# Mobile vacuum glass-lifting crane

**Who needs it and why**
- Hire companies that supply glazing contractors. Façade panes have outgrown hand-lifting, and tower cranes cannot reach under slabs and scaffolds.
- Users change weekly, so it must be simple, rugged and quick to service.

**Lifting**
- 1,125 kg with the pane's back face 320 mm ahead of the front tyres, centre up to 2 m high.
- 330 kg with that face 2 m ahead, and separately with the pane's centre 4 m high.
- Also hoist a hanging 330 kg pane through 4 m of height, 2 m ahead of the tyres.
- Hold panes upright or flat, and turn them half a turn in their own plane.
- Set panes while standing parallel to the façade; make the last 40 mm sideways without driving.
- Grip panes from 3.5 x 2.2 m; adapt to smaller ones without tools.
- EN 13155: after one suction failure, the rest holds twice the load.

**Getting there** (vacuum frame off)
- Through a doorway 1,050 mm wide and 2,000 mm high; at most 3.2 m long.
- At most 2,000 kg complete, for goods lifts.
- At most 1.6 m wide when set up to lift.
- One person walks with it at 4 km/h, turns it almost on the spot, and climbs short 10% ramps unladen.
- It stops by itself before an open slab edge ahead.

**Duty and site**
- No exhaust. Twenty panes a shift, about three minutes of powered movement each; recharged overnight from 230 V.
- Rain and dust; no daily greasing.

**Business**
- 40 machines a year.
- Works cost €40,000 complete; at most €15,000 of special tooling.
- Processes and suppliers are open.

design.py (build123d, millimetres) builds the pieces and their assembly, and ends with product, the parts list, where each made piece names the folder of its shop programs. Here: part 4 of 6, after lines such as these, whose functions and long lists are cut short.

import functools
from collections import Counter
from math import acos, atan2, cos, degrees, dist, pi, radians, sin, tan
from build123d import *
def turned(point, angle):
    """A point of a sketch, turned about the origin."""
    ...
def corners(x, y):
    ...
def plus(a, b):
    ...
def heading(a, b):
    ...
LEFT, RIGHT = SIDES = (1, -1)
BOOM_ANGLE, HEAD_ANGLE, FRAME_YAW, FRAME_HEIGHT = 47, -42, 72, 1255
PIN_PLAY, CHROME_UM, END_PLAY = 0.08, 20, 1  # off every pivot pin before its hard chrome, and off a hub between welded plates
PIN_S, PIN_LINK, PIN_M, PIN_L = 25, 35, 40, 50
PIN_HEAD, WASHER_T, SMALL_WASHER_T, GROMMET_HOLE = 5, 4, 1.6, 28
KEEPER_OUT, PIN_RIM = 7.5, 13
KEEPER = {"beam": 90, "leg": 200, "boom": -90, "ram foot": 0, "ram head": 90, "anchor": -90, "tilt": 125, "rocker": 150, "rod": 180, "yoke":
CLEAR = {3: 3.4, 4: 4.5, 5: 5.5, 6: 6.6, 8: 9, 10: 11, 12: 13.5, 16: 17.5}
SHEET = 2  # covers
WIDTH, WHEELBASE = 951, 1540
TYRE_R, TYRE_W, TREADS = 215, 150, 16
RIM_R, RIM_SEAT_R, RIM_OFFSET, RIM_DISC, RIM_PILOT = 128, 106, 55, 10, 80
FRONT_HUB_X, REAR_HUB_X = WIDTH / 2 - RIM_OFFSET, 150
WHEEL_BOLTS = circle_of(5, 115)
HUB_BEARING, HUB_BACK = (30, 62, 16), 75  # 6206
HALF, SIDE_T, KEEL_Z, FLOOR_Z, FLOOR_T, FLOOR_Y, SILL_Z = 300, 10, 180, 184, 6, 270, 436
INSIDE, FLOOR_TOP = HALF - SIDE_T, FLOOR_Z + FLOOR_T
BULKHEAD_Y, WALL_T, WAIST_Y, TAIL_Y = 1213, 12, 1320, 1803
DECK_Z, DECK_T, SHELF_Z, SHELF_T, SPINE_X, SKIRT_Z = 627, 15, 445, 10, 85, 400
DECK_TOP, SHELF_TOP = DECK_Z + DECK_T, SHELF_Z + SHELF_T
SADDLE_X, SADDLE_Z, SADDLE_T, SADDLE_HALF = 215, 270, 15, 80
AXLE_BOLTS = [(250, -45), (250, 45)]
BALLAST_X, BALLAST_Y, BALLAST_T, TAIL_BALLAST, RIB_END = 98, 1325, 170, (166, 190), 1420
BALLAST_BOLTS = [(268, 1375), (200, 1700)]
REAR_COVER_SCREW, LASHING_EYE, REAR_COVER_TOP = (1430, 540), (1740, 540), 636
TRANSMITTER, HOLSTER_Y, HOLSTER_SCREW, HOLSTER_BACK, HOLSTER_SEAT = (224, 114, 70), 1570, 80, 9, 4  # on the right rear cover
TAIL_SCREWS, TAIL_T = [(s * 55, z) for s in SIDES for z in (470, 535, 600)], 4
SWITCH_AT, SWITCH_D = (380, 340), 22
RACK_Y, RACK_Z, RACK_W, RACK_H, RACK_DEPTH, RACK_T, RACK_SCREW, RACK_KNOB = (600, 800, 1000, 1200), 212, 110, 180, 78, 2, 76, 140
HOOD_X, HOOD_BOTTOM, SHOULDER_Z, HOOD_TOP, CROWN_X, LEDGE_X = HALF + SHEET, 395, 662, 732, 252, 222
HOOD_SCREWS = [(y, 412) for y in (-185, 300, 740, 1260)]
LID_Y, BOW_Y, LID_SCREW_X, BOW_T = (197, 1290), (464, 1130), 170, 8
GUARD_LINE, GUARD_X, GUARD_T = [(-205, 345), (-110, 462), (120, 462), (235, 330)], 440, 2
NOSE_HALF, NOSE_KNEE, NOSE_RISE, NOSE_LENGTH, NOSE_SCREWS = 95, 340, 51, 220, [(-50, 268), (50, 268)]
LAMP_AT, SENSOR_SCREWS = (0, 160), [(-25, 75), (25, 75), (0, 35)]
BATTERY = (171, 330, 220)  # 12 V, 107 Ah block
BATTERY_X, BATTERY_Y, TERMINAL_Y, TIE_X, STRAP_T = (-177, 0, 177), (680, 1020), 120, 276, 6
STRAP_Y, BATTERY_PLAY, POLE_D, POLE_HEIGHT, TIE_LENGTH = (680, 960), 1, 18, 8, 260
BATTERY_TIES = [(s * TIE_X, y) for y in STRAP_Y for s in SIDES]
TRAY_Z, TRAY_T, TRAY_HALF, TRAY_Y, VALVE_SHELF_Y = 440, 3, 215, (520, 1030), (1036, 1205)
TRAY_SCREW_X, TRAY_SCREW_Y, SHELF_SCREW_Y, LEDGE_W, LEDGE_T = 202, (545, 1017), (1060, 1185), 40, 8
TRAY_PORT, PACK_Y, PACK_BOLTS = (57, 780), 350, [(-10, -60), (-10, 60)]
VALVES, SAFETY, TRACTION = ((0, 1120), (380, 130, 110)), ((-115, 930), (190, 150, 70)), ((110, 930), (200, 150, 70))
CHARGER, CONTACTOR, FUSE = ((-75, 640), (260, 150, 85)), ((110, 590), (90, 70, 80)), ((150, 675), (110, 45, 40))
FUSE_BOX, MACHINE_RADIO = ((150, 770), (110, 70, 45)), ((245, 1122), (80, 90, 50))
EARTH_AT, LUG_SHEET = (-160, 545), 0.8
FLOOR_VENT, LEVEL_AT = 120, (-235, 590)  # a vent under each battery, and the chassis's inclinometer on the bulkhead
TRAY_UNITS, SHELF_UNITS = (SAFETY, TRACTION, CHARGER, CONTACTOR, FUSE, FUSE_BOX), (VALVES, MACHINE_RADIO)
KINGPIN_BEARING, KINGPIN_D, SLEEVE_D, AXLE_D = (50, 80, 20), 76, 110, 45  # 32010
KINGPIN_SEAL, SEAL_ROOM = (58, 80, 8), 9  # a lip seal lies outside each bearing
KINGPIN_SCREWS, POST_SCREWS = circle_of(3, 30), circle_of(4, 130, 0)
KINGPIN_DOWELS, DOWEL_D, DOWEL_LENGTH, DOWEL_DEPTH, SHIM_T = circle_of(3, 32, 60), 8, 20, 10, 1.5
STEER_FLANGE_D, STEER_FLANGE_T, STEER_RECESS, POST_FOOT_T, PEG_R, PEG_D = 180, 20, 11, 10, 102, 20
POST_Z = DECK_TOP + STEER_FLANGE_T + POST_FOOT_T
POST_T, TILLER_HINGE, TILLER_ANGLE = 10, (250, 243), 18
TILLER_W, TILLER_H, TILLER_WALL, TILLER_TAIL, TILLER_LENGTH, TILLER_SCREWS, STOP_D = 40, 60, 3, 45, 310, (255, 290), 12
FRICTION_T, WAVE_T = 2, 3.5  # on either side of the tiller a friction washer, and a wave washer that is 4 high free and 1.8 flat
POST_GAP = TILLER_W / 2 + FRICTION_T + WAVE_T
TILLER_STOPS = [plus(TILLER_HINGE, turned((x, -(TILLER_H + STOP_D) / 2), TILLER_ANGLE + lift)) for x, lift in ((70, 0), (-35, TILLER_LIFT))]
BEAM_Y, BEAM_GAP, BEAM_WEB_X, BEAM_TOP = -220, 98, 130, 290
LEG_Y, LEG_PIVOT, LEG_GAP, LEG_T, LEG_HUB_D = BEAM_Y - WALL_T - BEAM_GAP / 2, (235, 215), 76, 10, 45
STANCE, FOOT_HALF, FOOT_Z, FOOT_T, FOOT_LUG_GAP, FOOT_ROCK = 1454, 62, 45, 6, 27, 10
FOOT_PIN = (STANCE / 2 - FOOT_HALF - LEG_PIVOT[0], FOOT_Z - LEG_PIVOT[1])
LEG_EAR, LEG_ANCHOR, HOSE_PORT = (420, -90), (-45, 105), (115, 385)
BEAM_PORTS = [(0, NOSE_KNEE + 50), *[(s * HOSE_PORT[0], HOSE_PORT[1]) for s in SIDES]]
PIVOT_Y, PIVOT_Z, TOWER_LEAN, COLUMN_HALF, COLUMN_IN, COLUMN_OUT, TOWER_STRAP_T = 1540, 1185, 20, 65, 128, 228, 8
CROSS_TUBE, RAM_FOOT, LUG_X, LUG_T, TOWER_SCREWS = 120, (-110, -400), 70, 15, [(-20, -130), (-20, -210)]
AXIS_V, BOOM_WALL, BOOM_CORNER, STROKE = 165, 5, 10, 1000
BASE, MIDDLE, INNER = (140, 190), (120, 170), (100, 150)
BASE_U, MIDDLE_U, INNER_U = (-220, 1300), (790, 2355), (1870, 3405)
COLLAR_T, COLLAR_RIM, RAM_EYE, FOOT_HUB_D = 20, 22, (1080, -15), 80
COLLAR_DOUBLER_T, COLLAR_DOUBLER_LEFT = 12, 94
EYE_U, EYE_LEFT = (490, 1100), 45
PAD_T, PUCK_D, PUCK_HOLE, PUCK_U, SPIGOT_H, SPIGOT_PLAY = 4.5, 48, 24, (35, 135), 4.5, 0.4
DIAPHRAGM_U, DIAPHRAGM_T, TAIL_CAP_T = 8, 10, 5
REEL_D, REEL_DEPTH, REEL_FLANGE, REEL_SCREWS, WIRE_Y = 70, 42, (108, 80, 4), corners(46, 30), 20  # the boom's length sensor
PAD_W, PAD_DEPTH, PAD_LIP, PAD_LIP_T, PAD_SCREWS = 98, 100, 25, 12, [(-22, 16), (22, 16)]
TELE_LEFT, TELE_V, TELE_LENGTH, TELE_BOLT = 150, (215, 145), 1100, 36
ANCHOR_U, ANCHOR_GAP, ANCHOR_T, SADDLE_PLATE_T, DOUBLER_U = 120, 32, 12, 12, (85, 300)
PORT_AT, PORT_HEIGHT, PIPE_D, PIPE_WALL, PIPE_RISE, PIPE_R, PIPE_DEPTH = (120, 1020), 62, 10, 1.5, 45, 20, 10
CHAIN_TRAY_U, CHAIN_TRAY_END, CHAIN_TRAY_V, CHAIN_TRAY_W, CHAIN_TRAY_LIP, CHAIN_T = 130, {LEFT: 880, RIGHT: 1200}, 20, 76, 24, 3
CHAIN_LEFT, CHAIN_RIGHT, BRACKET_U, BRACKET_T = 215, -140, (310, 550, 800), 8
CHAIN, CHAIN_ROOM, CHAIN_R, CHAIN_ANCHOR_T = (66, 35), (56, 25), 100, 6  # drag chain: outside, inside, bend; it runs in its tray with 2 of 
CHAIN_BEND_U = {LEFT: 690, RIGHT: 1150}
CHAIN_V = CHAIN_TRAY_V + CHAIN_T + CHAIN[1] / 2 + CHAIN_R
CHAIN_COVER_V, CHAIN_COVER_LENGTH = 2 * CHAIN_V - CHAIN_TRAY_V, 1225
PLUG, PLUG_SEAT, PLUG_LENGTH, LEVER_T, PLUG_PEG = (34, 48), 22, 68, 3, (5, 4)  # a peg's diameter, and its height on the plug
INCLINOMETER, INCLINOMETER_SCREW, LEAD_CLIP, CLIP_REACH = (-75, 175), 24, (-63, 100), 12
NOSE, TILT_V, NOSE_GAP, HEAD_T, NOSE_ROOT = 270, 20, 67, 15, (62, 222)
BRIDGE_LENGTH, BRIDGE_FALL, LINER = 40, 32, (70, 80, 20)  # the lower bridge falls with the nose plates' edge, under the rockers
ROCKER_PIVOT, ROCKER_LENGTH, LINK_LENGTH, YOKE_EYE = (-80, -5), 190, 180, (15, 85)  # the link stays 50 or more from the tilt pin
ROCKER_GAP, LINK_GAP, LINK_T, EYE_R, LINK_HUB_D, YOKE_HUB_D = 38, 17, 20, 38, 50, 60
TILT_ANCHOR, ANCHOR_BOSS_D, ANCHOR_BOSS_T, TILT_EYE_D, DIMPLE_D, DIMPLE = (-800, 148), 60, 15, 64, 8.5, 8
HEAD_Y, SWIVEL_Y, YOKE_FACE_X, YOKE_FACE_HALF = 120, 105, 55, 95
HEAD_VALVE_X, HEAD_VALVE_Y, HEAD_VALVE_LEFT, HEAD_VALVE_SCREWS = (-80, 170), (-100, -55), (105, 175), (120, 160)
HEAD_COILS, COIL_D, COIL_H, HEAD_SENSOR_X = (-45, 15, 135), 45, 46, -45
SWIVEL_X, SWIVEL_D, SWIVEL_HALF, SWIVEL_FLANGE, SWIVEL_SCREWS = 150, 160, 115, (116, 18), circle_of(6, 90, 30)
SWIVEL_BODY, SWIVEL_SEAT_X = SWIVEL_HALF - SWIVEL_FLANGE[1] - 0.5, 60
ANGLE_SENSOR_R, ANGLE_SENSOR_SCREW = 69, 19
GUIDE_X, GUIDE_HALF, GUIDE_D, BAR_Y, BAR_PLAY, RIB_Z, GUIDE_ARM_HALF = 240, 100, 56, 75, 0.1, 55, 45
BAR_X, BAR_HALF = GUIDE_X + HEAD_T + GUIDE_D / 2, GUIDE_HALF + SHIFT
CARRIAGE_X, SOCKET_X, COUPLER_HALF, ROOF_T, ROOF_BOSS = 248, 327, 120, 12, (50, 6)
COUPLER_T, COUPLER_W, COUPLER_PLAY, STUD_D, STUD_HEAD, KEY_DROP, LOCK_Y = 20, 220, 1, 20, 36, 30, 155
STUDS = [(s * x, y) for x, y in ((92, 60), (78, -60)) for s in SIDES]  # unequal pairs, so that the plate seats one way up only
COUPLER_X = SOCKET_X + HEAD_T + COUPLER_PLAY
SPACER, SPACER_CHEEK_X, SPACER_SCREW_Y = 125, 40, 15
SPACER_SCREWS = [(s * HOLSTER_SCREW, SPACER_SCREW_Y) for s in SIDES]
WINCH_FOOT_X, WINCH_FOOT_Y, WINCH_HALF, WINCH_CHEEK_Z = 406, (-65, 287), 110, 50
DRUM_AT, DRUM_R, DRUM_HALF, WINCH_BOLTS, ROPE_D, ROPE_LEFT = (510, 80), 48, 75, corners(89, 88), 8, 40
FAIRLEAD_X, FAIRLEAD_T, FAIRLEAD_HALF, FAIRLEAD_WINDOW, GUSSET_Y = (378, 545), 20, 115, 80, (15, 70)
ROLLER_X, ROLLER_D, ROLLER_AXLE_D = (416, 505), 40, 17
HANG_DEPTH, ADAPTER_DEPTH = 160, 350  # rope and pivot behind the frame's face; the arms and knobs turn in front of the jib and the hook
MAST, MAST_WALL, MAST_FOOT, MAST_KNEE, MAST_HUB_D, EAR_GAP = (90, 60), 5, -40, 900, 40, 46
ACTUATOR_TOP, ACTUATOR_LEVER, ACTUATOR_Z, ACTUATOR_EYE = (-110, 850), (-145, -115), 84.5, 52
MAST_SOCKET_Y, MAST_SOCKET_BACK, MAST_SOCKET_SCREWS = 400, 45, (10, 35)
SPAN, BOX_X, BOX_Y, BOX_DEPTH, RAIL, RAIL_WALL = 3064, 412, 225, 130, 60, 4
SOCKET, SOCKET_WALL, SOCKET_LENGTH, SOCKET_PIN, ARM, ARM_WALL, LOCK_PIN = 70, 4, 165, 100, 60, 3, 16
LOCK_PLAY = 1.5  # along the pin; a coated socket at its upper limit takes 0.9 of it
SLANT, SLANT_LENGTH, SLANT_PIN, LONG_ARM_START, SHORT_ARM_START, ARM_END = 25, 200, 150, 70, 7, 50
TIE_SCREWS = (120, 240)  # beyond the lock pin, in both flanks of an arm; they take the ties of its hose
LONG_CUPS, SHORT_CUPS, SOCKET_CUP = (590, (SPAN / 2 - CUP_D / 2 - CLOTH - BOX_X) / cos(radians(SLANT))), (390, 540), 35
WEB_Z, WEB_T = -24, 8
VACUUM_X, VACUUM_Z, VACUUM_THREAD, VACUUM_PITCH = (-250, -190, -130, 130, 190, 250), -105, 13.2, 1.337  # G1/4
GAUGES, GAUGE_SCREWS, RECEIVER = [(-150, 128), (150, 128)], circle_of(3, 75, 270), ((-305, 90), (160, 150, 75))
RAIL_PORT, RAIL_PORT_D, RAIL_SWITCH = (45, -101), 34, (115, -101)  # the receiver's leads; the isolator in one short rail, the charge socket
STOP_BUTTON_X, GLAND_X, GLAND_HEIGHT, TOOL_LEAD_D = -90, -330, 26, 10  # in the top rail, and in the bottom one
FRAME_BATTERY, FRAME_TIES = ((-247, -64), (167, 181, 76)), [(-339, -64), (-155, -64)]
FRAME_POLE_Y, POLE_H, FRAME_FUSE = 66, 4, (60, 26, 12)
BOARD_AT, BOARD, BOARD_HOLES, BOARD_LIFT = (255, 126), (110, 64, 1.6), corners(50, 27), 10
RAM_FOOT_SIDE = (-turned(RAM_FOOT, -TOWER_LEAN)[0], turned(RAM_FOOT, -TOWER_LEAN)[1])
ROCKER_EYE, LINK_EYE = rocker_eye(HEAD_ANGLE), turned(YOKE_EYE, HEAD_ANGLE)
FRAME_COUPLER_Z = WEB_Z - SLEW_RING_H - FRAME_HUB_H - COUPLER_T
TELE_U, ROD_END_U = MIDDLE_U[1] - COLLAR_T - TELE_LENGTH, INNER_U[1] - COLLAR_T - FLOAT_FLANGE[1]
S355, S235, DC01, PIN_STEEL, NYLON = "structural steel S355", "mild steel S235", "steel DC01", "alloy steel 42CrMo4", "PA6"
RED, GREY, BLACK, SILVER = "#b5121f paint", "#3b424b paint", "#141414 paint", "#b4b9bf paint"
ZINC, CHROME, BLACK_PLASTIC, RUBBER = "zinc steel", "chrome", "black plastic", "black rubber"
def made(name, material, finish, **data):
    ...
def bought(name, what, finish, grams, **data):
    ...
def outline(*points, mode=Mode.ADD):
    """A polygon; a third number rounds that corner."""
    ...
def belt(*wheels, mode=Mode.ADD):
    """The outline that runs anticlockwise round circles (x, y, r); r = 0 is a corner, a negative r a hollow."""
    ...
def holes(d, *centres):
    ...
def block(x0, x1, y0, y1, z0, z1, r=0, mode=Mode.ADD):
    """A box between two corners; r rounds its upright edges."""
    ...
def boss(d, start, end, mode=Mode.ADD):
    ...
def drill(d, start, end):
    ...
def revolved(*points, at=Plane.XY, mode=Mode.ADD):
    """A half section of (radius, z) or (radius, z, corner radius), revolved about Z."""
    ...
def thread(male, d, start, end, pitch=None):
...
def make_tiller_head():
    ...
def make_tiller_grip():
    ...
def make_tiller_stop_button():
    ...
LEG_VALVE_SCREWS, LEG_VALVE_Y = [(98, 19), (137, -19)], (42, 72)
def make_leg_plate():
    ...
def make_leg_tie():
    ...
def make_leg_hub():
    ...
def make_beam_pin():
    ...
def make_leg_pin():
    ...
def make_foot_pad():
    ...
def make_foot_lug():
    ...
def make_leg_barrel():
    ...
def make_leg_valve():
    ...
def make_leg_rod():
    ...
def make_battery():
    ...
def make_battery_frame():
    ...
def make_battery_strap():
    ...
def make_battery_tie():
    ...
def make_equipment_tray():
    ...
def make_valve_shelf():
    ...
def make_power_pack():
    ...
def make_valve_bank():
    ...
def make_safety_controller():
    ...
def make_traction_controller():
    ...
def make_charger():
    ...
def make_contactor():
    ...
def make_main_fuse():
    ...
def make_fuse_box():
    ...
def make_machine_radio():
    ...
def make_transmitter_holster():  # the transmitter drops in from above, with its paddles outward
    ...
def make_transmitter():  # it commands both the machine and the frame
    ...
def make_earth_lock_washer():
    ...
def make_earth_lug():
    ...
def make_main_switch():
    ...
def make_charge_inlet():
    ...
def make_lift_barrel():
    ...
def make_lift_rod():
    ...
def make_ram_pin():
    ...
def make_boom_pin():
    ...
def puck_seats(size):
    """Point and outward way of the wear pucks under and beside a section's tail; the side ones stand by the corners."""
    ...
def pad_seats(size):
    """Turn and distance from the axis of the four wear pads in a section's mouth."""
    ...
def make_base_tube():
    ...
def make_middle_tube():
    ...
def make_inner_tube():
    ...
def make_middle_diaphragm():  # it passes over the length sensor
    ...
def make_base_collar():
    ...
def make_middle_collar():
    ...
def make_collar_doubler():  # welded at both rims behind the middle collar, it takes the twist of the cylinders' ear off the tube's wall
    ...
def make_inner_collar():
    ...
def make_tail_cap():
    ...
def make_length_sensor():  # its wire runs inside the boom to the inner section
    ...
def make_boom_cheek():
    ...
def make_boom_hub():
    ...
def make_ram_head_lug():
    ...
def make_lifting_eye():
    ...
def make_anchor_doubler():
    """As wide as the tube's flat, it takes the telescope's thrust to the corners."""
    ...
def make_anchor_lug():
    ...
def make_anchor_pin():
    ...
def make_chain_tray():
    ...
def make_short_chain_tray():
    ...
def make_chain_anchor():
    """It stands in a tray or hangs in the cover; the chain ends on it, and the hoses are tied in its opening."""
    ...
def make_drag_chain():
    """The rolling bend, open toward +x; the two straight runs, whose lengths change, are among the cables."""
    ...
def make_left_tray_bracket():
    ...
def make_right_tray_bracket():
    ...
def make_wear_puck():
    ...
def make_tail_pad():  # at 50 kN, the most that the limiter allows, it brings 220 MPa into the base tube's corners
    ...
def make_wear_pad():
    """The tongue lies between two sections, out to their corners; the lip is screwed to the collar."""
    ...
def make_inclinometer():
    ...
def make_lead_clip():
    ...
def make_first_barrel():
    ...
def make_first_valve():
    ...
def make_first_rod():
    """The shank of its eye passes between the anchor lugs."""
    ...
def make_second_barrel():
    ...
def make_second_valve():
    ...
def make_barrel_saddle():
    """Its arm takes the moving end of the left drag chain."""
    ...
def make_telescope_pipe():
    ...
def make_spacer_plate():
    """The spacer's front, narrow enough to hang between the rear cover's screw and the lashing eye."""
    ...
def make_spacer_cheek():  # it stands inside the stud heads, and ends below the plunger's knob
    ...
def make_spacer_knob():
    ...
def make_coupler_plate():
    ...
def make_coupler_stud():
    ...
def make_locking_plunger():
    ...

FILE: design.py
@bought("Frame battery", "sealed lead-acid battery 12 V 18 Ah", "#55595e plastic", 5400)
def make_frame_battery():
    """It lies on its side, with the poles toward +x."""
    l, w, h = FRAME_BATTERY[1]
    with BuildPart() as part:
        block(-l / 2, l / 2, -w / 2, w / 2, 0, h, 4)
        for s in SIDES:
            boss(12, (l / 2, s * FRAME_POLE_Y, h / 2), (l / 2 + POLE_H, s * FRAME_POLE_Y, h / 2))
        tapped(5, (l / 2 + POLE_H, -FRAME_POLE_Y, h / 2), (-1, 0, 0), 10)
    return part.part


def rail_device():
    """Its long body is screwed through both walls of a rail."""
    revolved((0, -RAIL - 2), (SWITCH_D / 2, -RAIL - 2), (SWITCH_D / 2, 0), (19, 0), (19, 10), (0, 10))
    thread(True, SWITCH_D, (0, 0, 0), (0, 0, -RAIL - 2), 1.5)


@bought("Frame isolator", "two-pole isolating switch 12 V 63 A, IP67, long bulkhead M22 x 1.5", BLACK_PLASTIC, 110)
def make_frame_isolator():
    with BuildPart() as part:
        rail_device()
        block(-17, 17, -4, 4, 10, 26, 3)
    return part.part


@bought("Frame stop button", "two-channel latching stop button, IP67, long bulkhead M22 x 1.5", "#d02030 plastic", 90)
def make_frame_stop_button():
    with BuildPart() as part:
        rail_device()
        revolved((0, 10), (9, 10), (9, 18), (18, 18), (18, 30, 6), (0, 30))
    return part.part


@bought("Frame charge socket", "two-pole charge socket 12 V 10 A with cap, IP67, long bulkhead M22 x 1.5", BLACK_PLASTIC, 70)
def make_frame_charge_socket():
    with BuildPart() as part:
        rail_device()
        boss(30, (0, 0, 10), (0, 0, 18))
    return part.part


@bought("Cable gland", "cable gland for 10 mm with cord grip, long bulkhead M22 x 1.5", "steel", 90, material="brass")
def make_cable_gland():
    r, bore, end = SWITCH_D / 2, TOOL_LEAD_D / 2 + 0.25, -RAIL - 2
    with BuildPart() as part:
        revolved((0, end), (r, end), (r, GLAND_HEIGHT, 4), (0, GLAND_HEIGHT))
        for z in (0, 10):
            hexagon(24, z, z + 7)
        drill(2 * bore, (0, 0, end), (0, 0, GLAND_HEIGHT))
        thread(True, SWITCH_D, (0, 0, 0), (0, 0, end), 1.5)
    return part.part


@bought("Frame fuse", "fuse block for a battery terminal M5, with two fuses: motors 50 A, pumps 10 A", BLACK_PLASTIC, 55)
def make_frame_fuse():
    l, w, h = FRAME_FUSE
    with BuildPart() as part:
        block(8 - l, 8, -w / 2, w / 2, 0, h, 3)
        drill(CLEAR[5], (0, 0, 0), (0, 0, h))
    return part.part


@made("Frame battery cradle", S355, GREY)
def make_frame_battery_cradle():
    (l, w, _), apart = FRAME_BATTERY[1], dist(*FRAME_TIES)
    with BuildPart() as part:
        with BuildSketch():
            RectangleRounded(apart + 18, w + 16, 5)
            RectangleRounded(l + BATTERY_PLAY, w + BATTERY_PLAY, 3, mode=Mode.SUBTRACT)
            holes(CLEAR[5], (-apart / 2, 0), (apart / 2, 0))
        extrude(amount=4)
    return part.part


@made("Frame battery strap", S235, ZINC)
def make_frame_battery_strap():
    apart = dist(*FRAME_TIES)
    with BuildPart() as part:
        with BuildSketch():
            RectangleRounded(apart + 18, 30, 4)
            holes(CLEAR[5], (-apart / 2, 0), (apart / 2, 0))
        extrude(amount=4)
    return part.part


@made("Pump board", "FR4", "green")
def make_pump_board():
    with BuildPart() as part:
        with BuildSketch():
            Rectangle(*BOARD[:2])
            holes(3.2, *BOARD_HOLES)
        extrude(amount=BOARD[2])
    return part.part


@bought("Vacuum gauge", "vacuum gauge 63, 0 to -1 bar, with three-hole front flange", "white plastic", 160)
def make_vacuum_gauge():
    with BuildPart() as part:
        revolved((0, -16), (31.5, -16), (31.5, 0), (43, 0), (43, 2), (33, 2), (32, 6), (29, 6), (29, 3), (0, 3))
        with Locations((0, 0, 3)), PolarLocations(24, 11, -45, 270, endpoint=True):
            Box(6, 0.8, 0.6, mode=Mode.SUBTRACT)
        with BuildSketch(Plane.XY.offset(3)):
            belt((0, 0, 3), (*turned((20, 0), -45), 0.5))  # needle
        extrude(amount=1)
        for x, y in GAUGE_SCREWS:
            drill(CLEAR[4], (x, y, 0), (x, y, 2))
    return part.part


RADIO = "two-way radio 12 V with stop relays, motor outputs of 40 A, status lamps, aerial and multi-pin plug"


@bought("Receiver", RADIO, "#f05a14 plastic", 1200)
def make_receiver():
    l, w, h = RECEIVER[1]
    with BuildPart() as part:
        case(RECEIVER[1], 5, 22)
        with BuildSketch(Plane.XY.offset(h - 22)):  # the lid's seam
            RectangleRounded(l + 2, w + 2, 23)
            RectangleRounded(l - 2, w - 2, 21, mode=Mode.SUBTRACT)
        extrude(amount=1.5, mode=Mode.SUBTRACT)
        with BuildSketch(Plane.XY.offset(h)):
            outline(*[(a * p, b * q) for a, b in corners(1, 1) for p, q in ((l / 2 - 10, w / 2 - 28), (l / 2 - 28, w / 2 - 10))[::a * b]])
        extrude(amount=-1.5, mode=Mode.SUBTRACT)
        for x, y in corners(l / 2 - 13, w / 2 - 13):  # the lid's screws
            drill(9, (x, y, h), (x, y, h - 3))
            boss(7, (x, y, h - 3), (x, y, h - 0.5))
        for x in (-10, 0, 10):  # lamps: radio, vacuum, fault
            boss(6, (x, w / 2 - 28, h - 1.5), (x, w / 2 - 28, h + 1))
        for x, y in corners(45, w / 2 + 3):  # lugs
            boss(20, (x, y, 0), (x, y, 12))
            drill(6, (x, y * 1.04, 0), (x, y * 1.04, 12))
    return part.part


@bought("Aerial", RADIO, BLACK_PLASTIC, 40)
def make_aerial():
    with BuildPart() as part:
        revolved((0, 0), (13, 0), (11, 24), (5, 34), (3, 120), (0, 120))
    return part.part


@bought("Receiver plug", RADIO, "#8b8f94 paint", 250)
def make_receiver_plug():
    with BuildPart() as part:
        block(-46, 46, -22, 22, 0, 22, 5)
        block(-42, 42, -19, 19, 22, 72, 6)
        boss(32, (40, 0, 52), (72, 0, 52))
    return part.part


# ---------------------------------------------------------------- Places
FLIP = Rot(180, 0, 0)
FORWARD, UPWARD = Rot(0, 90, 0), Rot(-90, 0, 0)  # in a side frame: z along the link with x to the left; z up with x along the link


def aim(point, way, x=None):
    return Location(Plane(point, x_dir=x, z_dir=way))


def facing(y):
    """Sketch in world x and z, thickness toward the front."""
    return Location(Plane.XZ.offset(-y))


def plates(frame, gap, t):
    """Two plates, gap from the middle on either side."""
    return [frame * Pos(Z=gap), frame * Pos(Z=-gap - t)]


def ends(frame, half):
    """Two places, half from the middle, both looking outward."""
    return [frame * Pos(Z=half), frame * FLIP * Pos(Z=half)]


def spots(frame, points, z=0, turn=Location()):
    return [frame * Pos(x, y, z) * turn for x, y in points]


def toward(frame, a, b):
    return frame * Pos(*a) * Rot(Z=heading(a, b))


def cylinder(frame, foot, eye):
    return toward(frame, foot, eye), toward(frame, foot, eye) * Pos(dist(foot, eye), 0)


def fork(name, frame, half):
    """A pivot: its place, with x toward the keeper screw, and half the grip of its pin."""
    return frame * Rot(Z=KEEPER[name]), half


def keepers(d, *pivots):
    return [place * Pos(d / 2 + KEEPER_OUT, 0, PIN_HEAD) for place in pins(*pivots)]


def pins(*pivots):
    return [ends(frame, half)[0] for frame, half in pivots]


def washers(*pivots):
    return [ends(frame, half)[1] for frame, half in pivots]


def end_bolts(*pivots):
    return [place * Pos(Z=WASHER_T) for place in washers(*pivots)]


def flank(s, x, y, z):
    """On the left or right of the chassis, looking outward with y up."""
    return aim((s * x, y, z), (s, 0, 0), (0, s, 0))


SIDE = Location(Plane.YZ)
TOWER = SIDE * Pos(PIVOT_Y, PIVOT_Z) * Rot(Z=-TOWER_LEAN)
NOSE_BOX = Pos(0, BEAM_Y - BEAM_GAP - 2 * WALL_T - SHEET, NOSE_KNEE) * Rot(NOSE_RISE, 0, 0)
TRAY, LEVEL = Pos(Z=TRAY_Z + TRAY_T), facing(BULKHEAD_Y) * Pos(*LEVEL_AT)
RACKS = [flank(s, HALF, y, RACK_Z) for s in SIDES for y in RACK_Y]
FRONT_WHEEL = {s: flank(s, FRONT_HUB_X, 0, TYRE_R) for s in SIDES}
REAR_WHEEL = {s: flank(s, REAR_HUB_X, WHEELBASE, TYRE_R) for s in SIDES}
HUB_BEARINGS = {s: [REAR_WHEEL[s] * Pos(Z=z) for z in (-HUB_BACK, 0)] for s in SIDES}
KINGPIN = Pos(0, WHEELBASE, 0)
KINGPIN_BEARINGS = [KINGPIN * Pos(Z=z) for z in (SHELF_Z + SEAL_ROOM, DECK_TOP - SEAL_ROOM - KINGPIN_BEARING[2])]
KINGPIN_SEALS, KINGPIN_TOP = [KINGPIN * Pos(Z=SHELF_Z), KINGPIN * Pos(Z=DECK_TOP) * FLIP], DECK_TOP - SEAL_ROOM - SHIM_T
POST = KINGPIN * Pos(Z=POST_Z) * SIDE
TILLER = POST * Pos(*TILLER_HINGE) * Rot(Z=TILLER_ANGLE) * FORWARD
LEG = {s: aim((s * LEG_PIVOT[0], LEG_Y, LEG_PIVOT[1]), (0, -s, 0), (s, 0, 0)) for s in SIDES}
LEG_RAM = {s: cylinder(LEG[s], LEG_ANCHOR, LEG_EAR) for s in SIDES}
LEG_TIE = Pos(215, -122) * Rot(Z=-17) * UPWARD * Rot(Z=90)
FOOT = {s: LEG[s] * Pos(*FOOT_PIN) for s in SIDES}

PIVOT = aim((0, PIVOT_Y, PIVOT_Z), (-1, 0, 0), (0, -1, 0))
BOOM = PIVOT * Rot(Z=BOOM_ANGLE)
LIFT_RAM = cylinder(PIVOT, RAM_FOOT_SIDE, turned(RAM_EYE, BOOM_ANGLE))


def section(u, left=0, v=AXIS_V):
    """Across the boom at u, with x to the left and z forward."""
    return BOOM * Pos(u, v, -left) * FORWARD


def pads(size, u):
    return [section(u) * Rot(Z=angle) * Pos(0, wall) for angle, wall in pad_seats(size)]


def tail_pad_seat(size, u):
    return section(u) * aim((0, size[1] / 2, sum(PUCK_U) / 2), (0, 1, 0), (0, 0, 1))


HOLSTER = flank(RIGHT, HOOD_X, HOLSTER_Y, REAR_COVER_SCREW[1])
SPACER_SEAT = flank(LEFT, HOOD_X, HOLSTER_Y, REAR_COVER_SCREW[1] - SPACER_SCREW_Y) * Rot(0, 180, 0)  # the spacer's front lies on the cover
SPACER_BACK = SPACER_SEAT * Pos(Z=COUPLER_PLAY - SPACER)
CHEEK, REEL = BOOM * Pos(Z=BASE[0] / 2 + LUG_T), section(BASE_U[0] - TAIL_CAP_T)
CHAINS = {s: BOOM * Pos(CHAIN_BEND_U[s], CHAIN_V, -left) for s, left in ((LEFT, CHAIN_LEFT), (RIGHT, CHAIN_RIGHT))}
COVER_U = INNER_U[1] - COLLAR_T - CHAIN_COVER_LENGTH
BARRELS = [section(TELE_U, TELE_LEFT, v) for v in TELE_V]
PORTS = [BARRELS[0], BARRELS[1] * Rot(Z=-90)]
ANCHOR = BOOM * Pos(ANCHOR_U, TELE_V[0], -TELE_LEFT) * UPWARD
TILT = BOOM * Pos(INNER_U[1] + NOSE, TILT_V)
LINERS = [section(INNER_U[1]) * Rot(Z=angle) * aim((0, INNER[1] / 2 - BOOM_WALL, 0), (0, -1, 0), (1, 0, 0)) for angle in (0, 180)]
BRIDGES = [LINERS[0], TILT * Pos(-NOSE, NOSE_ROOT[0]) * Rot(Z=-BRIDGE_FALL) * aim((0, 0, 0), (0, 1, 0), (0, 0, 1))]
TILT_RAM = cylinder(TILT, TILT_ANCHOR, ROCKER_EYE)
ROCKER, LINK = toward(TILT, ROCKER_PIVOT, ROCKER_EYE), toward(TILT, LINK_EYE, ROCKER_EYE)
HEAD = TILT * Rot(Z=HEAD_ANGLE)
SWIVEL_AXIS, BARS, YOKE_FACE = HEAD * Pos(SWIVEL_X, SWIVEL_Y), HEAD * Pos(BAR_X, HEAD_Y), HEAD * Pos(YOKE_FACE_X, SWIVEL_Y) * FORWARD
HEAD_SENSOR = HEAD * aim((HEAD_SENSOR_X, HEAD_VALVE_Y[0], -sum(HEAD_VALVE_LEFT) / 2), (0, -1, 0), (1, 0, 0))
SWIVEL_SENSOR, SWIVEL_ENDS = SWIVEL_AXIS * aim((-ANGLE_SENSOR_R, SWIVEL_BODY, 0), (0, 1, 0), (0, 0, 1)), ends(SWIVEL_AXIS * UPWARD, SWIVEL_HALF)
GUIDES = spots(BARS, [(0, -BAR_Y), (0, BAR_Y)])
HEAD_SOCKET, HEAD_COUPLER = (HEAD * Pos(x, HEAD_Y) * FORWARD for x in (SOCKET_X, COUPLER_X))
DRUM, FAIRLEAD = HEAD * Pos(*DRUM_AT), HEAD * Pos(0, WINCH_FOOT_Y[0] - FAIRLEAD_T) * UPWARD
ROLLERS = [HEAD * Pos(x, WINCH_FOOT_Y[0] - FAIRLEAD_T / 2) for x in ROLLER_X]

HANG = Pos(ROPE_LEFT, DRUM.position.Y + DRUM_R + ROPE_D / 2, FRAME_HEIGHT) * Rot(Z=FRAME_YAW)
FRAME = HANG * Rot(90, 0, 0) * Pos(Z=HANG_DEPTH)
ADAPTER, MAST_AXIS = (FRAME * Pos(Z=-ADAPTER_DEPTH) * turn for turn in (Rot(0, -90, 0), UPWARD))
ACTUATORS = {s: cylinder(ADAPTER * Pos(Z=-s * ACTUATOR_Z), ACTUATOR_TOP, ACTUATOR_LEVER) for s in SIDES}
MAST_SOCKET = ADAPTER * aim((0, MAST_SOCKET_Y, (MAST[0] + PLUG[0]) / 2), (0, -1, 0), (0, 0, 1))
FRAME_COUPLER = FRAME * Pos(Z=FRAME_COUPLER_Z)
FRAME_SOCKET = FRAME_COUPLER * Pos(Z=-COUPLER_PLAY - HEAD_T)
BACK = FRAME * Pos(Z=-BOX_DEPTH - SHEET)
RAILS = [FRAME * Rot(Z=90 * k) * aim((0, (BOX_Y, BOX_X)[k % 2] - RAIL / 2, -BOX_DEPTH / 2), (1, 0, 0), (0, 1, 0)) for k in range(4)]


def socket(x, y, angle):
    return FRAME * Pos(x, y, -SOCKET / 2) * Rot(Z=angle) * aim((0, 0, 0), (1, 0, 0), (0, 1, 0))


def on_web(*centres, lift=0):
    return spots(FRAME, centres, WEB_Z - lift, FLIP)


FRAME_FUSE_SEAT = on_web(FRAME_BATTERY[0])[0] * aim((FRAME_BATTERY[1][0] / 2 + POLE_H, -FRAME_POLE_Y, FRAME_BATTERY[1][2] / 2), (1, 0, 0), (0, -1, 0))
RAIL_DEVICES = [place * aim((RAIL / 2, RAIL_SWITCH[1] + BOX_DEPTH / 2, RAIL_SWITCH[0]), (1, 0, 0), (0, 0, 1)) for place in RAILS[1::2]]
STOP_BUTTON, GLAND = (FRAME * aim((x, b * BOX_Y, VACUUM_Z), (0, b, 0), (1, 0, 0)) for x, b in ((STOP_BUTTON_X, 1), (GLAND_X, -1)))
QUADRANTS = corners(1, 1)
UPRIGHTS = [socket(a * (BOX_X - SOCKET / 2), b * BOX_Y, 90 * b) for a, b in QUADRANTS]
SPARE_SOCKETS = [socket(0, b * BOX_Y, 90 * b) for b in SIDES] + [socket(a * BOX_X, b * (BOX_Y - SOCKET / 2), 90 - 90 * a) for a, b in QUADRANTS]
SLANTS = [socket(a * BOX_X, b * BOX_Y, b * (90 - a * (90 - SLANT))) for a, b in QUADRANTS]
UPRIGHT_SEATS, SLANT_SEATS = ([place * Rot(Z=90 - 90 * a * b) for place, (a, b) in zip(places, QUADRANTS)] for places in (UPRIGHTS, SLANTS))
LOCK_PINS = [place * aim(((SOCKET + LOCK_PLAY) / 2, 0, z), (1, 0, 0), (0, 1, 0)) for places, z in ((UPRIGHT_SEATS, SOCKET_PIN), (SLANT_SEATS, SLANT_PIN)) for place in places]
# Three cups to a quadrant, each with its nipple toward the upright middle line
CUPS = [arm_place * Pos(0, ARM / 2, z) * UPWARD * Rot(Z=90 - 90 * a * b) for upright, slant, (a, b) in zip(UPRIGHTS, SLANTS, QUADRANTS)
        for arm_place, z in ((upright, SHORT_CUPS[1]), (slant, LONG_CUPS[0]), (slant, LONG_CUPS[1]))]
SPARE_SEATS = [place * Pos(0, ARM / 2, SHORT_CUPS[0]) * UPWARD for place in UPRIGHTS]
ARM_SCREWS = [place * aim((s * ARM / 2, 0, pin + beyond), (s, 0, 0)) for pair in zip(UPRIGHTS, SLANTS) for place, pin in zip(pair, (SOCKET_PIN, SLANT_PIN)) for beyond in TIE_SCREWS for s in SIDES]
VACUUM_PORTS = [FRAME * aim((a * x, b * BOX_Y, VACUUM_Z), (0, b, 0), (1, 0, 0)) for a, b in QUADRANTS for x in VACUUM_X[3:]]
TIE_LUGS = [((a * BOX_X, b * (BOX_Y - SOCKET)), heading((0, 0), (a, -b)) - 45) for a, b in QUADRANTS] + [((a * (BOX_X - SOCKET), BOX_Y), 45 + 45 * a) for a in SIDES]

# Pivots: place and half the grip of the pin
BEAM_PINS = [(aim((x, LEG_Y, z), (0, 1, 0), (0, 0, 1)), BEAM_GAP / 2 + WALL_T) for x, z in BEAM_HOLES]
LEG_PINS = {s: [(LEG[s] * Pos(*p) * Rot(Z=KEEPER["leg"]) * Rot(90 + 90 * s, 0, 0), LEG_GAP / 2 + LEG_T) for p in (FOOT_PIN, LEG_EAR)] for s in SIDES}
BOOM_PIN, TILLER_PIN = fork("boom", TOWER, COLUMN_OUT), fork("tiller", POST * Pos(*TILLER_HINGE), POST_GAP + POST_T)
RAM_FOOT_PIN, RAM_HEAD_PIN = fork("ram foot", TOWER * Pos(*RAM_FOOT), LUG_X + LUG_T), (BOOM * Pos(*RAM_EYE) * Rot(Z=KEEPER["ram head"]) * FLIP, LUG_X + LUG_T)
ANCHOR_PIN = fork("anchor", ANCHOR, ANCHOR_GAP / 2 + ANCHOR_T)
TILT_PIN, ROCKER_PIN = fork("tilt", TILT, NOSE_GAP + HEAD_T), fork("rocker", TILT * Pos(*ROCKER_PIVOT), NOSE_GAP + HEAD_T)
ROD_PIN, YOKE_PIN = fork("rod", ROCKER * Pos(ROCKER_LENGTH, 0), ROCKER_GAP + HEAD_T), fork("yoke", HEAD * Pos(*YOKE_EYE), ROCKER_GAP + HEAD_T)
ADAPTER_PIN = fork("adapter", ADAPTER, EAR_GAP + WALL_T)
TOP_PIN, LEVER_PIN = ((ADAPTER * Pos(*p), ACTUATOR_Z + (ACTUATOR_EYE + 1) / 2) for p in (ACTUATOR_TOP, ACTUATOR_LEVER))
BAR_ENDS = [(place * turn, BAR_HALF + HEAD_T) for place in GUIDES for turn in (Location(), FLIP)]
AXLE_ENDS = [(REAR_WHEEL[s] * FLIP, HUB_BEARING[2]) for s in SIDES]

if __name__ == "__main__":
    assembly = Compound(children=[
        # The chassis
        Pos(Z=FLOOR_Z) * make_floor_plate(),  # Floor plate-1
        Pos(Z=FLOOR_TOP) * make_battery_frame(),  # Battery frame-1
        facing(BULKHEAD_Y + WALL_T) * make_bulkhead(),  # Bulkhead-1
        *[p * make_side_plate() for p in plates(SIDE, INSIDE, SIDE_T)],  # Side plate
        *[Pos(Z=SADDLE_Z) * Rot(Z=a) * make_axle_saddle() for a in (0, 180)],  # Axle saddle
        *[Pos(s * TRAY_SCREW_X, y, TRAY_Z - LEDGE_T) * Rot(Z=90 - 90 * s) * make_tray_ledge() for s in SIDES for y in TRAY_SCREW_Y + SHELF_SCREW_Y],  # Tray ledge
        facing(BEAM_Y) * make_beam_back_plate(),  # Beam back plate-1
        *[p * make_beam_web() for p in plates(SIDE, BEAM_WEB_X - WALL_T, WALL_T)],  # Beam web
        facing(LEG_Y - BEAM_GAP / 2) * make_beam_front_plate(),  # Beam front plate-1
        Pos(Z=SHELF_Z) * make_ballast_shelf(),  # Ballast shelf-1
        KINGPIN * Pos(Z=SHELF_Z) * make_kingpin_sleeve(),  # Kingpin sleeve-1
        *[p * make_spine_web() for p in plates(SIDE, SPINE_X, WALL_T)],  # Spine web
        *[p * make_tower_rib() for gap in (COLUMN_IN, COLUMN_OUT - WALL_T) for p in plates(SIDE, gap, WALL_T)],  # Tower rib
        Pos(0, TAIL_Y - WALL_T - 4 - TAIL_BALLAST[1] / 2, SHELF_TOP) * make_tail_ballast(),  # Tail ballast-1
        facing(TAIL_Y) * make_spine_end(),  # Spine end-1
        Pos(Z=DECK_Z) * make_deck_plate(),  # Deck plate-1
        KINGPIN * Pos(0, -PEG_R, DECK_TOP) * make_steering_peg(),  # Steering peg-1
        *[p * make_tower_cheek() for gap in (COLUMN_IN, COLUMN_OUT - WALL_T) for p in plates(TOWER, gap, WALL_T)],  # Tower cheek
        *[TOWER * Pos(TOWER_STRAP_T - COLUMN_HALF, 0, z) * Rot(0, -90, 0) * make_tower_front_strap() for z in (0, -COLUMN_IN - COLUMN_OUT)],  # Tower front strap
        *[TOWER * Pos(Z=z) * make_tower_back_strap() for z in (COLUMN_IN + WALL_T, WALL_T - COLUMN_OUT)],  # Tower back strap
        TOWER * Pos(0, RAM_FOOT[1]) * make_tower_cross_tube(),  # Tower cross tube-1
        *[p * make_ram_foot_lug() for p in plates(RAM_FOOT_PIN[0], LUG_X, LUG_T)],  # Ram foot lug
        *[p * grommet(WALL_T) for p in spots(facing(BEAM_Y), BEAM_PORTS, WALL_T)],  # Grommet 12
        Pos(Z=TYRE_R) * make_transaxle(),  # Transaxle-1
        *[Pos(s * x, y, SADDLE_Z + SADDLE_T) * hex_bolt(12, 35) for s in SIDES for x, y in AXLE_BOLTS],  # Hex bolt M12x35
        *[p * make_kingpin_bearing_cup() for p in KINGPIN_BEARINGS],  # Kingpin bearing cup
        *[p * make_kingpin_seal() for p in KINGPIN_SEALS],  # Kingpin seal
        *[Pos(Z=SHELF_TOP + BALLAST_T / 2) * Rot(0, a, 0) * make_ballast_block() for a in (0, 180)],  # Ballast block
        *[Pos(s * x, y, SHELF_Z) * FLIP * hex_bolt(16, 40) for s in SIDES for x, y in BALLAST_BOLTS],  # Hex bolt M16x40
        Location() * make_left_rear_cover(),  # Left rear cover-1
        Location() * make_right_rear_cover(),  # Right rear cover-1
        facing(TAIL_Y + TAIL_T) * make_tail_cover(),  # Tail cover-1
        *[p * button_screw(8, 16) for p in spots(facing(TAIL_Y + TAIL_T), TAIL_SCREWS, 0, FLIP) + [flank(s, HOOD_X, *REAR_COVER_SCREW) for s in SIDES]],  # Button screw M8x16
        *[flank(s, HOOD_X, *LASHING_EYE) * make_lashing_eye() for s in SIDES],  # Lashing eye
        HOLSTER * make_transmitter_holster(),  # Transmitter holster-1
        *[HOLSTER * Pos(s * HOLSTER_SCREW, 0, HOLSTER_SEAT) * button_screw(8, 16) for s in SIDES],  # Button screw M8x16
        HOLSTER * Pos(Z=HOLSTER_BACK) * make_transmitter(),  # Transmitter-1
        SPACER_SEAT * Pos(Z=-HEAD_T) * make_spacer_plate(),  # Spacer plate-1
        *[p * make_spacer_cheek() for p in plates(SPACER_SEAT * Rot(0, -90, 0), SPACER_CHEEK_X, WALL_T)],  # Spacer cheek
        SPACER_SEAT * Pos(0, LOCK_Y, -HEAD_T) * FLIP * make_locking_plunger(),  # Locking plunger-1
        SPACER_BACK * make_coupler_plate(),  # Coupler plate-1
        *[p * make_coupler_stud() for p in spots(SPACER_BACK, STUDS)],  # Coupler stud
        *[p * make_spacer_knob() for p in spots(SPACER_SEAT, SPACER_SCREWS, -HEAD_T, FLIP)],  # Spacer knob
        *[p * make_beam_pin() for p in pins(*BEAM_PINS)],  # Beam pin
        *[p * make_pin_washer_25() for p in washers(*BEAM_PINS)],  # Pin washer 25
        *[p * hex_bolt(10, 25) for p in end_bolts(*BEAM_PINS)],  # Hex bolt M10x25
        pins(BOOM_PIN)[0] * make_boom_pin(),  # Boom pin-1
        washers(BOOM_PIN)[0] * make_pin_washer_50(),  # Pin washer 50-1
        pins(RAM_FOOT_PIN)[0] * make_ram_pin(),  # Ram pin-1
        washers(RAM_FOOT_PIN)[0] * make_pin_washer_40(),  # Pin washer 40-1
        *[p * hex_bolt(12, 25) for p in end_bolts(BOOM_PIN, RAM_FOOT_PIN)],  # Hex bolt M12x25
        *[p * keeper_screw() for p in keepers(PIN_S, *BEAM_PINS) + keepers(PIN_L, BOOM_PIN) + keepers(PIN_M, RAM_FOOT_PIN)],  # Keeper screw
        Pos(0, PACK_Y, FLOOR_TOP) * make_power_pack(),  # Power pack-1
        *[p * cap_screw(10, 25) for p in spots(Pos(0, PACK_Y), PACK_BOLTS, FLOOR_Z, FLIP)],  # Cap screw M10x25
        *[Pos(x, y, FLOOR_TOP) * make_battery() for y in BATTERY_Y for x in BATTERY_X],  # Battery
        *[Pos(x, y, FLOOR_Z - 12 + TIE_LENGTH) * make_battery_tie() for x, y in BATTERY_TIES],  # Battery tie
        *[Pos(0, y, FLOOR_TOP + BATTERY[2]) * make_battery_strap() for y in STRAP_Y],  # Battery strap
        *[p * nut(8) for p in spots(Location(), BATTERY_TIES, FLOOR_TOP + BATTERY[2] + STRAP_T) + spots(Location(), BATTERY_TIES, FLOOR_Z, FLIP)],  # Nut M8
        Pos(Z=TRAY_Z) * make_equipment_tray(),  # Equipment tray-1
        Pos(Z=TRAY_Z) * make_valve_shelf(),  # Valve shelf-1
        *[TRAY * Pos(s * TRAY_SCREW_X, y) * cap_screw(6, 12) for y in SHELF_SCREW_Y + TRAY_SCREW_Y for s in SIDES],  # Cap screw M6x12
        TRAY * Pos(*VALVES[0]) * make_valve_bank(),  # Valve bank-1
        TRAY * Pos(*SAFETY[0]) * make_safety_controller(),  # Safety controller-1
        TRAY * Pos(*TRACTION[0]) * make_traction_controller(),  # Traction controller-1

        TRAY * Pos(*CHARGER[0]) * make_charger(),  # Charger-1
        TRAY * Pos(*CONTACTOR[0]) * make_contactor(),  # Contactor-1
        TRAY * Pos(*FUSE[0]) * make_main_fuse(),  # Main fuse-1
        TRAY * Pos(*FUSE_BOX[0]) * make_fuse_box(),  # Fuse box-1
        TRAY * Pos(*MACHINE_RADIO[0]) * make_machine_radio(),  # Machine radio-1
        TRAY * Pos(*EARTH_AT) * make_earth_lock_washer(),  # Earth lock washer-1
        TRAY * Pos(*EARTH_AT, LUG_SHEET) * make_earth_lug(),  # Earth lug-1
        TRAY * Pos(*EARTH_AT, 2 * LUG_SHEET) * nut(6),  # Nut M6-1
        *[p * button_screw(6, 14) for p in spots(Location(), [*fixings(*SHELF_UNITS, *TRAY_UNITS), EARTH_AT], TRAY_Z, FLIP)],  # Button screw M6x14
        LEVEL * make_inclinometer(),  # Inclinometer-1
        *[LEVEL * Pos(s * INCLINOMETER_SCREW, 0, 8) * cap_screw(5, 16) for s in SIDES],  # Cap screw M5x16
        flank(LEFT, HALF, *SWITCH_AT) * make_main_switch(),  # Main switch-1
        flank(RIGHT, HALF, *SWITCH_AT) * make_charge_inlet(),  # Charge inlet-1
        *[p * make_rack_pocket() for p in RACKS],  # Rack pocket
        *[p * Pos(0, RACK_KNOB, RACK_DEPTH - RACK_T) * make_rack_nut() for p in RACKS],  # Rack nut
        *[p * Pos(0, RACK_KNOB, RACK_DEPTH) * make_rack_knob() for p in RACKS],  # Rack knob
        *[p * Pos(s * RACK_SCREW, RACK_H / 2, RACK_T) * button_screw(8, 12) for p in RACKS for s in SIDES],  # Button screw M8x12
        Location() * make_left_side_cover(),  # Left side cover-1
        Location() * make_right_side_cover(),  # Right side cover-1
        Location() * make_bonnet(),  # Bonnet-1
        *[Pos(0, y, HOOD_TOP - BOW_T) * make_hood_bow() for y in BOW_Y],  # Hood bow
        *[p * make_hood_end() for p in (facing(WAIST_Y + SHEET), facing(WAIST_Y) * Rot(0, 180, 0))],  # Hood end
        *[p * make_mudguard() for p in plates(SIDE, HOOD_X, GUARD_X - HOOD_X)],  # Mudguard
        *[flank(s, HOOD_X, y, z) * button_screw(6, 12) for s in SIDES for y, z in HOOD_SCREWS],  # Button screw M6x12
        *[p * button_screw(6, 12) for point in TOWER_SCREWS for p in ends(TOWER * Pos(*point), COLUMN_OUT)],  # Button screw M6x12
        Pos(Z=HOOD_TOP) * make_deck_lid(),  # Deck lid-1
        *[Pos(s * LID_SCREW_X, BOW_Y[0], HOOD_TOP + SHEET) * make_lid_latch() for s in SIDES],  # Lid latch
        *[Pos(s * LID_SCREW_X, BOW_Y[1], HOOD_TOP + SHEET) * button_screw(8, 10) for s in SIDES],  # Button screw M8x10
        NOSE_BOX * make_nose_box(),  # Nose box-1
        NOSE_BOX * Pos(*LAMP_AT) * make_warning_lamp(),  # Warning lamp-1
        NOSE_BOX * Pos(*LAMP_AT, -SHEET) * FLIP * nut(6),  # Nut M6-2
        NOSE_BOX * Pos(Z=-SHEET) * make_edge_sensor(),  # Edge sensor-1
        *[p * button_screw(5, 10) for p in spots(NOSE_BOX, SENSOR_SCREWS)],  # Button screw M5x10
        *[p * cap_screw(6, 14) for p in spots(facing(NOSE_BOX.position.Y), NOSE_SCREWS)],  # Cap screw M6x14
        # The front wheels
        FRONT_WHEEL[LEFT] * make_drive_hub(),  # Drive hub-1
        FRONT_WHEEL[LEFT] * make_rim(),  # Rim-1
        FRONT_WHEEL[LEFT] * make_tyre(),  # Tyre-1
        *[p * hex_bolt(12, 25) for p in spots(FRONT_WHEEL[LEFT], WHEEL_BOLTS, RIM_DISC)],  # Hex bolt M12x25
        FRONT_WHEEL[RIGHT] * make_drive_hub(),  # Drive hub-2
        FRONT_WHEEL[RIGHT] * make_rim(),  # Rim-2
        FRONT_WHEEL[RIGHT] * make_tyre(),  # Tyre-2
        *[p * hex_bolt(12, 25) for p in spots(FRONT_WHEEL[RIGHT], WHEEL_BOLTS, RIM_DISC)],  # Hex bolt M12x25
        # The steering
        KINGPIN * Pos(Z=TYRE_R) * make_kingpin(),  # Kingpin-1
        flank(LEFT, 0, WHEELBASE, TYRE_R) * make_rear_axle(),  # Rear axle-1
        *[p * make_kingpin_bearing_cone() for p in KINGPIN_BEARINGS],  # Kingpin bearing cone
        *[p * make_hub_bearing_inner_ring() for s in SIDES for p in HUB_BEARINGS[s]],  # Hub bearing inner ring
        *[HUB_BEARINGS[s][0] * Pos(Z=HUB_BEARING[2]) * make_bearing_spacer() for s in SIDES],  # Bearing spacer
        KINGPIN * Pos(Z=KINGPIN_TOP) * make_kingpin_shim(),  # Kingpin shim-1
        *[p * dowel("Kingpin dowel", DOWEL_D, DOWEL_LENGTH) for p in spots(KINGPIN, KINGPIN_DOWELS, KINGPIN_TOP - DOWEL_DEPTH)],  # Kingpin dowel
        KINGPIN * Pos(Z=DECK_TOP) * make_steering_flange(),  # Steering flange-1
        *[p * cap_screw(10, 40) for p in spots(KINGPIN, KINGPIN_SCREWS, DECK_TOP + STEER_FLANGE_T - STEER_RECESS)],  # Cap screw M10x40
        KINGPIN * Pos(Z=POST_Z - POST_FOOT_T) * make_post_foot(),  # Post foot-1
        *[p * cap_screw(10, 25) for p in spots(KINGPIN, POST_SCREWS, POST_Z)],  # Cap screw M10x25
        *[p * make_post_plate() for p in plates(POST, POST_GAP, POST_T)],  # Post plate
        facing(WHEELBASE - 28) * Pos(0, POST_Z) * make_post_web(),  # Post web-1
        *[p * make_tiller_stop() for p in spots(POST, TILLER_STOPS)],  # Tiller stop
        pins(TILLER_PIN)[0] * make_tiller_pin(),  # Tiller pin-1
        keepers(PIN_S, TILLER_PIN)[0] * keeper_screw(),  # Keeper screw
        *[p * make_friction_washer() for p in ends(TILLER_PIN[0], TILLER_W / 2)],  # Friction washer
        *[p * make_wave_washer() for p in ends(TILLER_PIN[0], POST_GAP - WAVE_T)],  # Wave washer
        *[p * make_pin_washer_25() for p in washers(TILLER_PIN, *AXLE_ENDS)],  # Pin washer 25
        *[p * hex_bolt(10, 25) for p in end_bolts(TILLER_PIN, *AXLE_ENDS)],  # Hex bolt M10x25
        # The rear wheels
        REAR_WHEEL[LEFT] * make_rear_hub(),  # Rear hub-1
        *[p * make_hub_bearing_outer_ring() for p in HUB_BEARINGS[LEFT]],  # Hub bearing outer ring
        REAR_WHEEL[LEFT] * make_rim(),  # Rim-3
        REAR_WHEEL[LEFT] * make_tyre(),  # Tyre-3
        *[p * hex_bolt(12, 25) for p in spots(REAR_WHEEL[LEFT], WHEEL_BOLTS, RIM_DISC)],  # Hex bolt M12x25
        REAR_WHEEL[RIGHT] * make_rear_hub(),  # Rear hub-2
        *[p * make_hub_bearing_outer_ring() for p in HUB_BEARINGS[RIGHT]],  # Hub bearing outer ring
        REAR_WHEEL[RIGHT] * make_rim(),  # Rim-4
        REAR_WHEEL[RIGHT] * make_tyre(),  # Tyre-4
        *[p * hex_bolt(12, 25) for p in spots(REAR_WHEEL[RIGHT], WHEEL_BOLTS, RIM_DISC)],  # Hex bolt M12x25
        # The tiller
        TILLER * make_tiller_arm(),  # Tiller arm-1
        TILLER * Pos(Z=TILLER_LENGTH) * make_tiller_head(),  # Tiller head-1
        TILLER * Pos(Z=TILLER_LENGTH) * make_tiller_grip(),  # Tiller grip-1
        TILLER * Pos(Z=TILLER_LENGTH) * make_tiller_stop_button(),  # Tiller stop button-1
        *[TILLER * aim((TILLER_W / 2, 0, z), (1, 0, 0)) * button_screw(8, 16) for z in TILLER_SCREWS],  # Button screw M8x16
        # The left stabiliser
        LEG[LEFT] * make_leg_hub(),  # Leg hub-1
        *[p * make_leg_plate() for p in plates(LEG[LEFT], LEG_GAP / 2, LEG_T)],  # Leg plate
        LEG[LEFT] * LEG_TIE * make_leg_tie(),  # Leg tie-1
        *[p * bush(PIN_S) for p in ends(LEG[LEFT], (BEAM_GAP - END_PLAY) / 2)],  # Bush 25
        *[p * make_leg_pin() for p in pins(*LEG_PINS[LEFT])],  # Leg pin
        *[p * keeper_screw() for p in keepers(PIN_S, *LEG_PINS[LEFT])],  # Keeper screw
        *[p * make_pin_washer_25() for p in washers(*LEG_PINS[LEFT])],  # Pin washer 25
        *[p * hex_bolt(10, 25) for p in end_bolts(*LEG_PINS[LEFT])],  # Hex bolt M10x25
        FOOT[LEFT] * make_foot_pad(),  # Foot pad-1
        *[p * make_foot_lug() for p in plates(FOOT[LEFT], FOOT_LUG_GAP, LEG_T)],  # Foot lug
        LEG_RAM[LEFT][0] * make_leg_barrel(),  # Leg barrel-1
        LEG_RAM[LEFT][0] * make_leg_valve(),  # Leg valve-1
        *[LEG_RAM[LEFT][0] * Pos(x, LEG_VALVE_Y[1], z) * UPWARD * cap_screw(6, 40) for x, z in LEG_VALVE_SCREWS],  # Cap screw M6x40
        LEG_RAM[LEFT][1] * make_leg_rod(),  # Leg rod-1
        # The right stabiliser
        LEG[RIGHT] * make_leg_hub(),  # Leg hub-2
        *[p * make_leg_plate() for p in plates(LEG[RIGHT], LEG_GAP / 2, LEG_T)],  # Leg plate
        LEG[RIGHT] * LEG_TIE * make_leg_tie(),  # Leg tie-2
        *[p * bush(PIN_S) for p in ends(LEG[RIGHT], (BEAM_GAP - END_PLAY) / 2)],  # Bush 25
        *[p * make_leg_pin() for p in pins(*LEG_PINS[RIGHT])],  # Leg pin
        *[p * keeper_screw() for p in keepers(PIN_S, *LEG_PINS[RIGHT])],  # Keeper screw
        *[p * make_pin_washer_25() for p in washers(*LEG_PINS[RIGHT])],  # Pin washer 25
        *[p * hex_bolt(10, 25) for p in end_bolts(*LEG_PINS[RIGHT])],  # Hex bolt M10x25
        FOOT[RIGHT] * make_foot_pad(),  # Foot pad-2
        *[p * make_foot_lug() for p in plates(FOOT[RIGHT], FOOT_LUG_GAP, LEG_T)],  # Foot lug
        LEG_RAM[RIGHT][0] * make_leg_barrel(),  # Leg barrel-2
        LEG_RAM[RIGHT][0] * make_leg_valve(),  # Leg valve-2
        *[LEG_RAM[RIGHT][0] * Pos(x, LEG_VALVE_Y[1], z) * UPWARD * cap_screw(6, 40) for x, z in LEG_VALVE_SCREWS],  # Cap screw M6x40
        LEG_RAM[RIGHT][1] * make_leg_rod(),  # Leg rod-2
        # The lift ram
        LIFT_RAM[0] * make_lift_barrel(),  # Lift barrel-1
        LIFT_RAM[1] * make_lift_rod(),  # Lift rod-1
        # The base section
        section(BASE_U[0]) * make_base_tube(),  # Base tube-1
        section(BASE_U[1] - COLLAR_T) * make_base_collar(),  # Base collar-1
        REEL * make_tail_cap(),  # Tail cap-1
        *[p * make_boom_cheek() for p in plates(BOOM, BASE[0] / 2, LUG_T)],  # Boom cheek
        BOOM * make_boom_hub(),  # Boom hub-1
        *[p * bush(PIN_L) for p in ends(BOOM, COLUMN_IN - END_PLAY / 2)],  # Bush 50
        *[p * make_ram_head_lug() for p in plates(BOOM * Pos(*RAM_EYE), LUG_X, LUG_T)],  # Ram head lug
        *[p * make_lifting_eye() for u in EYE_U for p in plates(BOOM * Pos(u, AXIS_V + BASE[1] / 2), EYE_LEFT - 5, 10)],  # Lifting eye
        BOOM * Pos(Z=-BASE[0] / 2 - ANCHOR_T) * make_anchor_doubler(),  # Anchor doubler-1
        *[p * make_anchor_lug() for p in plates(ANCHOR, ANCHOR_GAP / 2, ANCHOR_T)],  # Anchor lug
        *[section(u, 0, 0) * make_left_tray_bracket() for u in BRACKET_U],  # Left tray bracket
        *[section(u + BRACKET_T, 0, 0) * Rot(0, 180, 0) * make_right_tray_bracket() for u in BRACKET_U],  # Right tray bracket
        section(CHAIN_TRAY_U, CHAIN_LEFT, CHAIN_TRAY_V) * make_short_chain_tray(),  # Short chain tray-1
        section(CHAIN_TRAY_U, CHAIN_RIGHT, CHAIN_TRAY_V) * make_chain_tray(),  # Chain tray-1
        *[section(CHAIN_TRAY_END[s] - CHAIN_ANCHOR_T, left, CHAIN_TRAY_V + CHAIN_T) * make_chain_anchor() for s, left in ((LEFT, CHAIN_LEFT), (RIGHT, CHAIN_RIGHT))],  # Chain anchor
        REEL * make_length_sensor(),  # Length sensor-1
        *[p * button_screw(5, 10) for p in spots(REEL, REEL_SCREWS, -REEL_FLANGE[2], FLIP)],  # Button screw M5x10
        *[p * make_wear_pad() for p in pads(BASE, BASE_U[1])],  # Wear pad
        *[q * make_washer() for p in pads(BASE, BASE_U[1]) for q in spots(p, PAD_SCREWS, PAD_LIP_T)],  # Washer M6
        *[q * cap_screw(6, 25) for p in pads(BASE, BASE_U[1]) for q in spots(p, PAD_SCREWS, PAD_LIP_T + SMALL_WASHER_T)],  # Cap screw M6x25
        CHEEK * Pos(*INCLINOMETER) * make_inclinometer(),  # Inclinometer-2
        CHEEK * Pos(*LEAD_CLIP) * make_lead_clip(),  # Lead clip-1
        *[p * cap_screw(5, 16) for p in spots(CHEEK, [*[plus(INCLINOMETER, (s * INCLINOMETER_SCREW, 0)) for s in SIDES], LEAD_CLIP], 8)],  # Cap screw M5x16
        section(ANCHOR_U, TELE_LEFT, TELE_V[0]) * make_first_rod(),  # First rod-1
        pins(ANCHOR_PIN)[0] * make_anchor_pin(),  # Anchor pin-1
        washers(ANCHOR_PIN)[0] * make_pin_washer_25(),  # Pin washer 25
        end_bolts(ANCHOR_PIN)[0] * hex_bolt(10, 25),  # Hex bolt M10x25
        pins(RAM_HEAD_PIN)[0] * make_ram_pin(),  # Ram pin-2
        washers(RAM_HEAD_PIN)[0] * make_pin_washer_40(),  # Pin washer 40-2
        end_bolts(RAM_HEAD_PIN)[0] * hex_bolt(12, 25),  # Hex bolt M12x25
        *[p * keeper_screw() for p in keepers(PIN_S, ANCHOR_PIN) + keepers(PIN_M, RAM_HEAD_PIN)],  # Keeper screw
        # The drag chains
        CHAINS[LEFT] * make_drag_chain(),  # Drag chain-1
        CHAINS[RIGHT] * make_drag_chain(),  # Drag chain-2
        # The middle section, which carries both telescope barrels
        section(MIDDLE_U[0]) * make_middle_tube(),  # Middle tube-1
        section(MIDDLE_U[1] - COLLAR_T) * make_middle_collar(),  # Middle collar-1
        section(MIDDLE_U[1] - COLLAR_T - COLLAR_DOUBLER_T) * make_collar_doubler(),  # Collar doubler-1
        section(MIDDLE_U[0] + DIAPHRAGM_U) * make_middle_diaphragm(),  # Middle diaphragm-1
        *[section(MIDDLE_U[0]) * aim(*seat) * make_wear_puck() for seat in puck_seats(MIDDLE)],  # Wear puck
        tail_pad_seat(MIDDLE, MIDDLE_U[0]) * make_tail_pad(),  # Tail pad-1
        *[p * make_wear_pad() for p in pads(MIDDLE, MIDDLE_U[1])],  # Wear pad
        *[q * make_washer() for p in pads(MIDDLE, MIDDLE_U[1]) for q in spots(p, PAD_SCREWS, PAD_LIP_T)],  # Washer M6
        *[q * cap_screw(6, 25) for p in pads(MIDDLE, MIDDLE_U[1]) for q in spots(p, PAD_SCREWS, PAD_LIP_T + SMALL_WASHER_T)],  # Cap screw M6x25
        BARRELS[0] * make_first_barrel(),  # First barrel-1
        PORTS[0] * make_first_valve(),  # First valve-1
        BARRELS[1] * make_second_barrel(),  # Second barrel-1
        PORTS[1] * make_second_valve(),  # Second valve-1
        *[p * Pos(0, PORT_HEIGHT - PIPE_DEPTH, PORT_AT[0]) * make_telescope_pipe() for p in PORTS],  # Telescope pipe
        *[section(MIDDLE_U[1], TELE_LEFT + s * TELE_BOLT, v) * cap_screw(12, 40) for v in TELE_V for s in SIDES],  # Cap screw M12x40
        BARRELS[1] * Pos(Z=-SADDLE_PLATE_T) * make_barrel_saddle(),  # Barrel saddle-1
        BARRELS[1] * Pos(Z=-SADDLE_PLATE_T) * FLIP * hex_bolt(12, 30),  # Hex bolt M12x30
        # The inner section
        section(INNER_U[0]) * make_inner_tube(),  # Inner tube-1
        section(INNER_U[1] - COLLAR_T) * make_inner_collar(),  # Inner collar-1
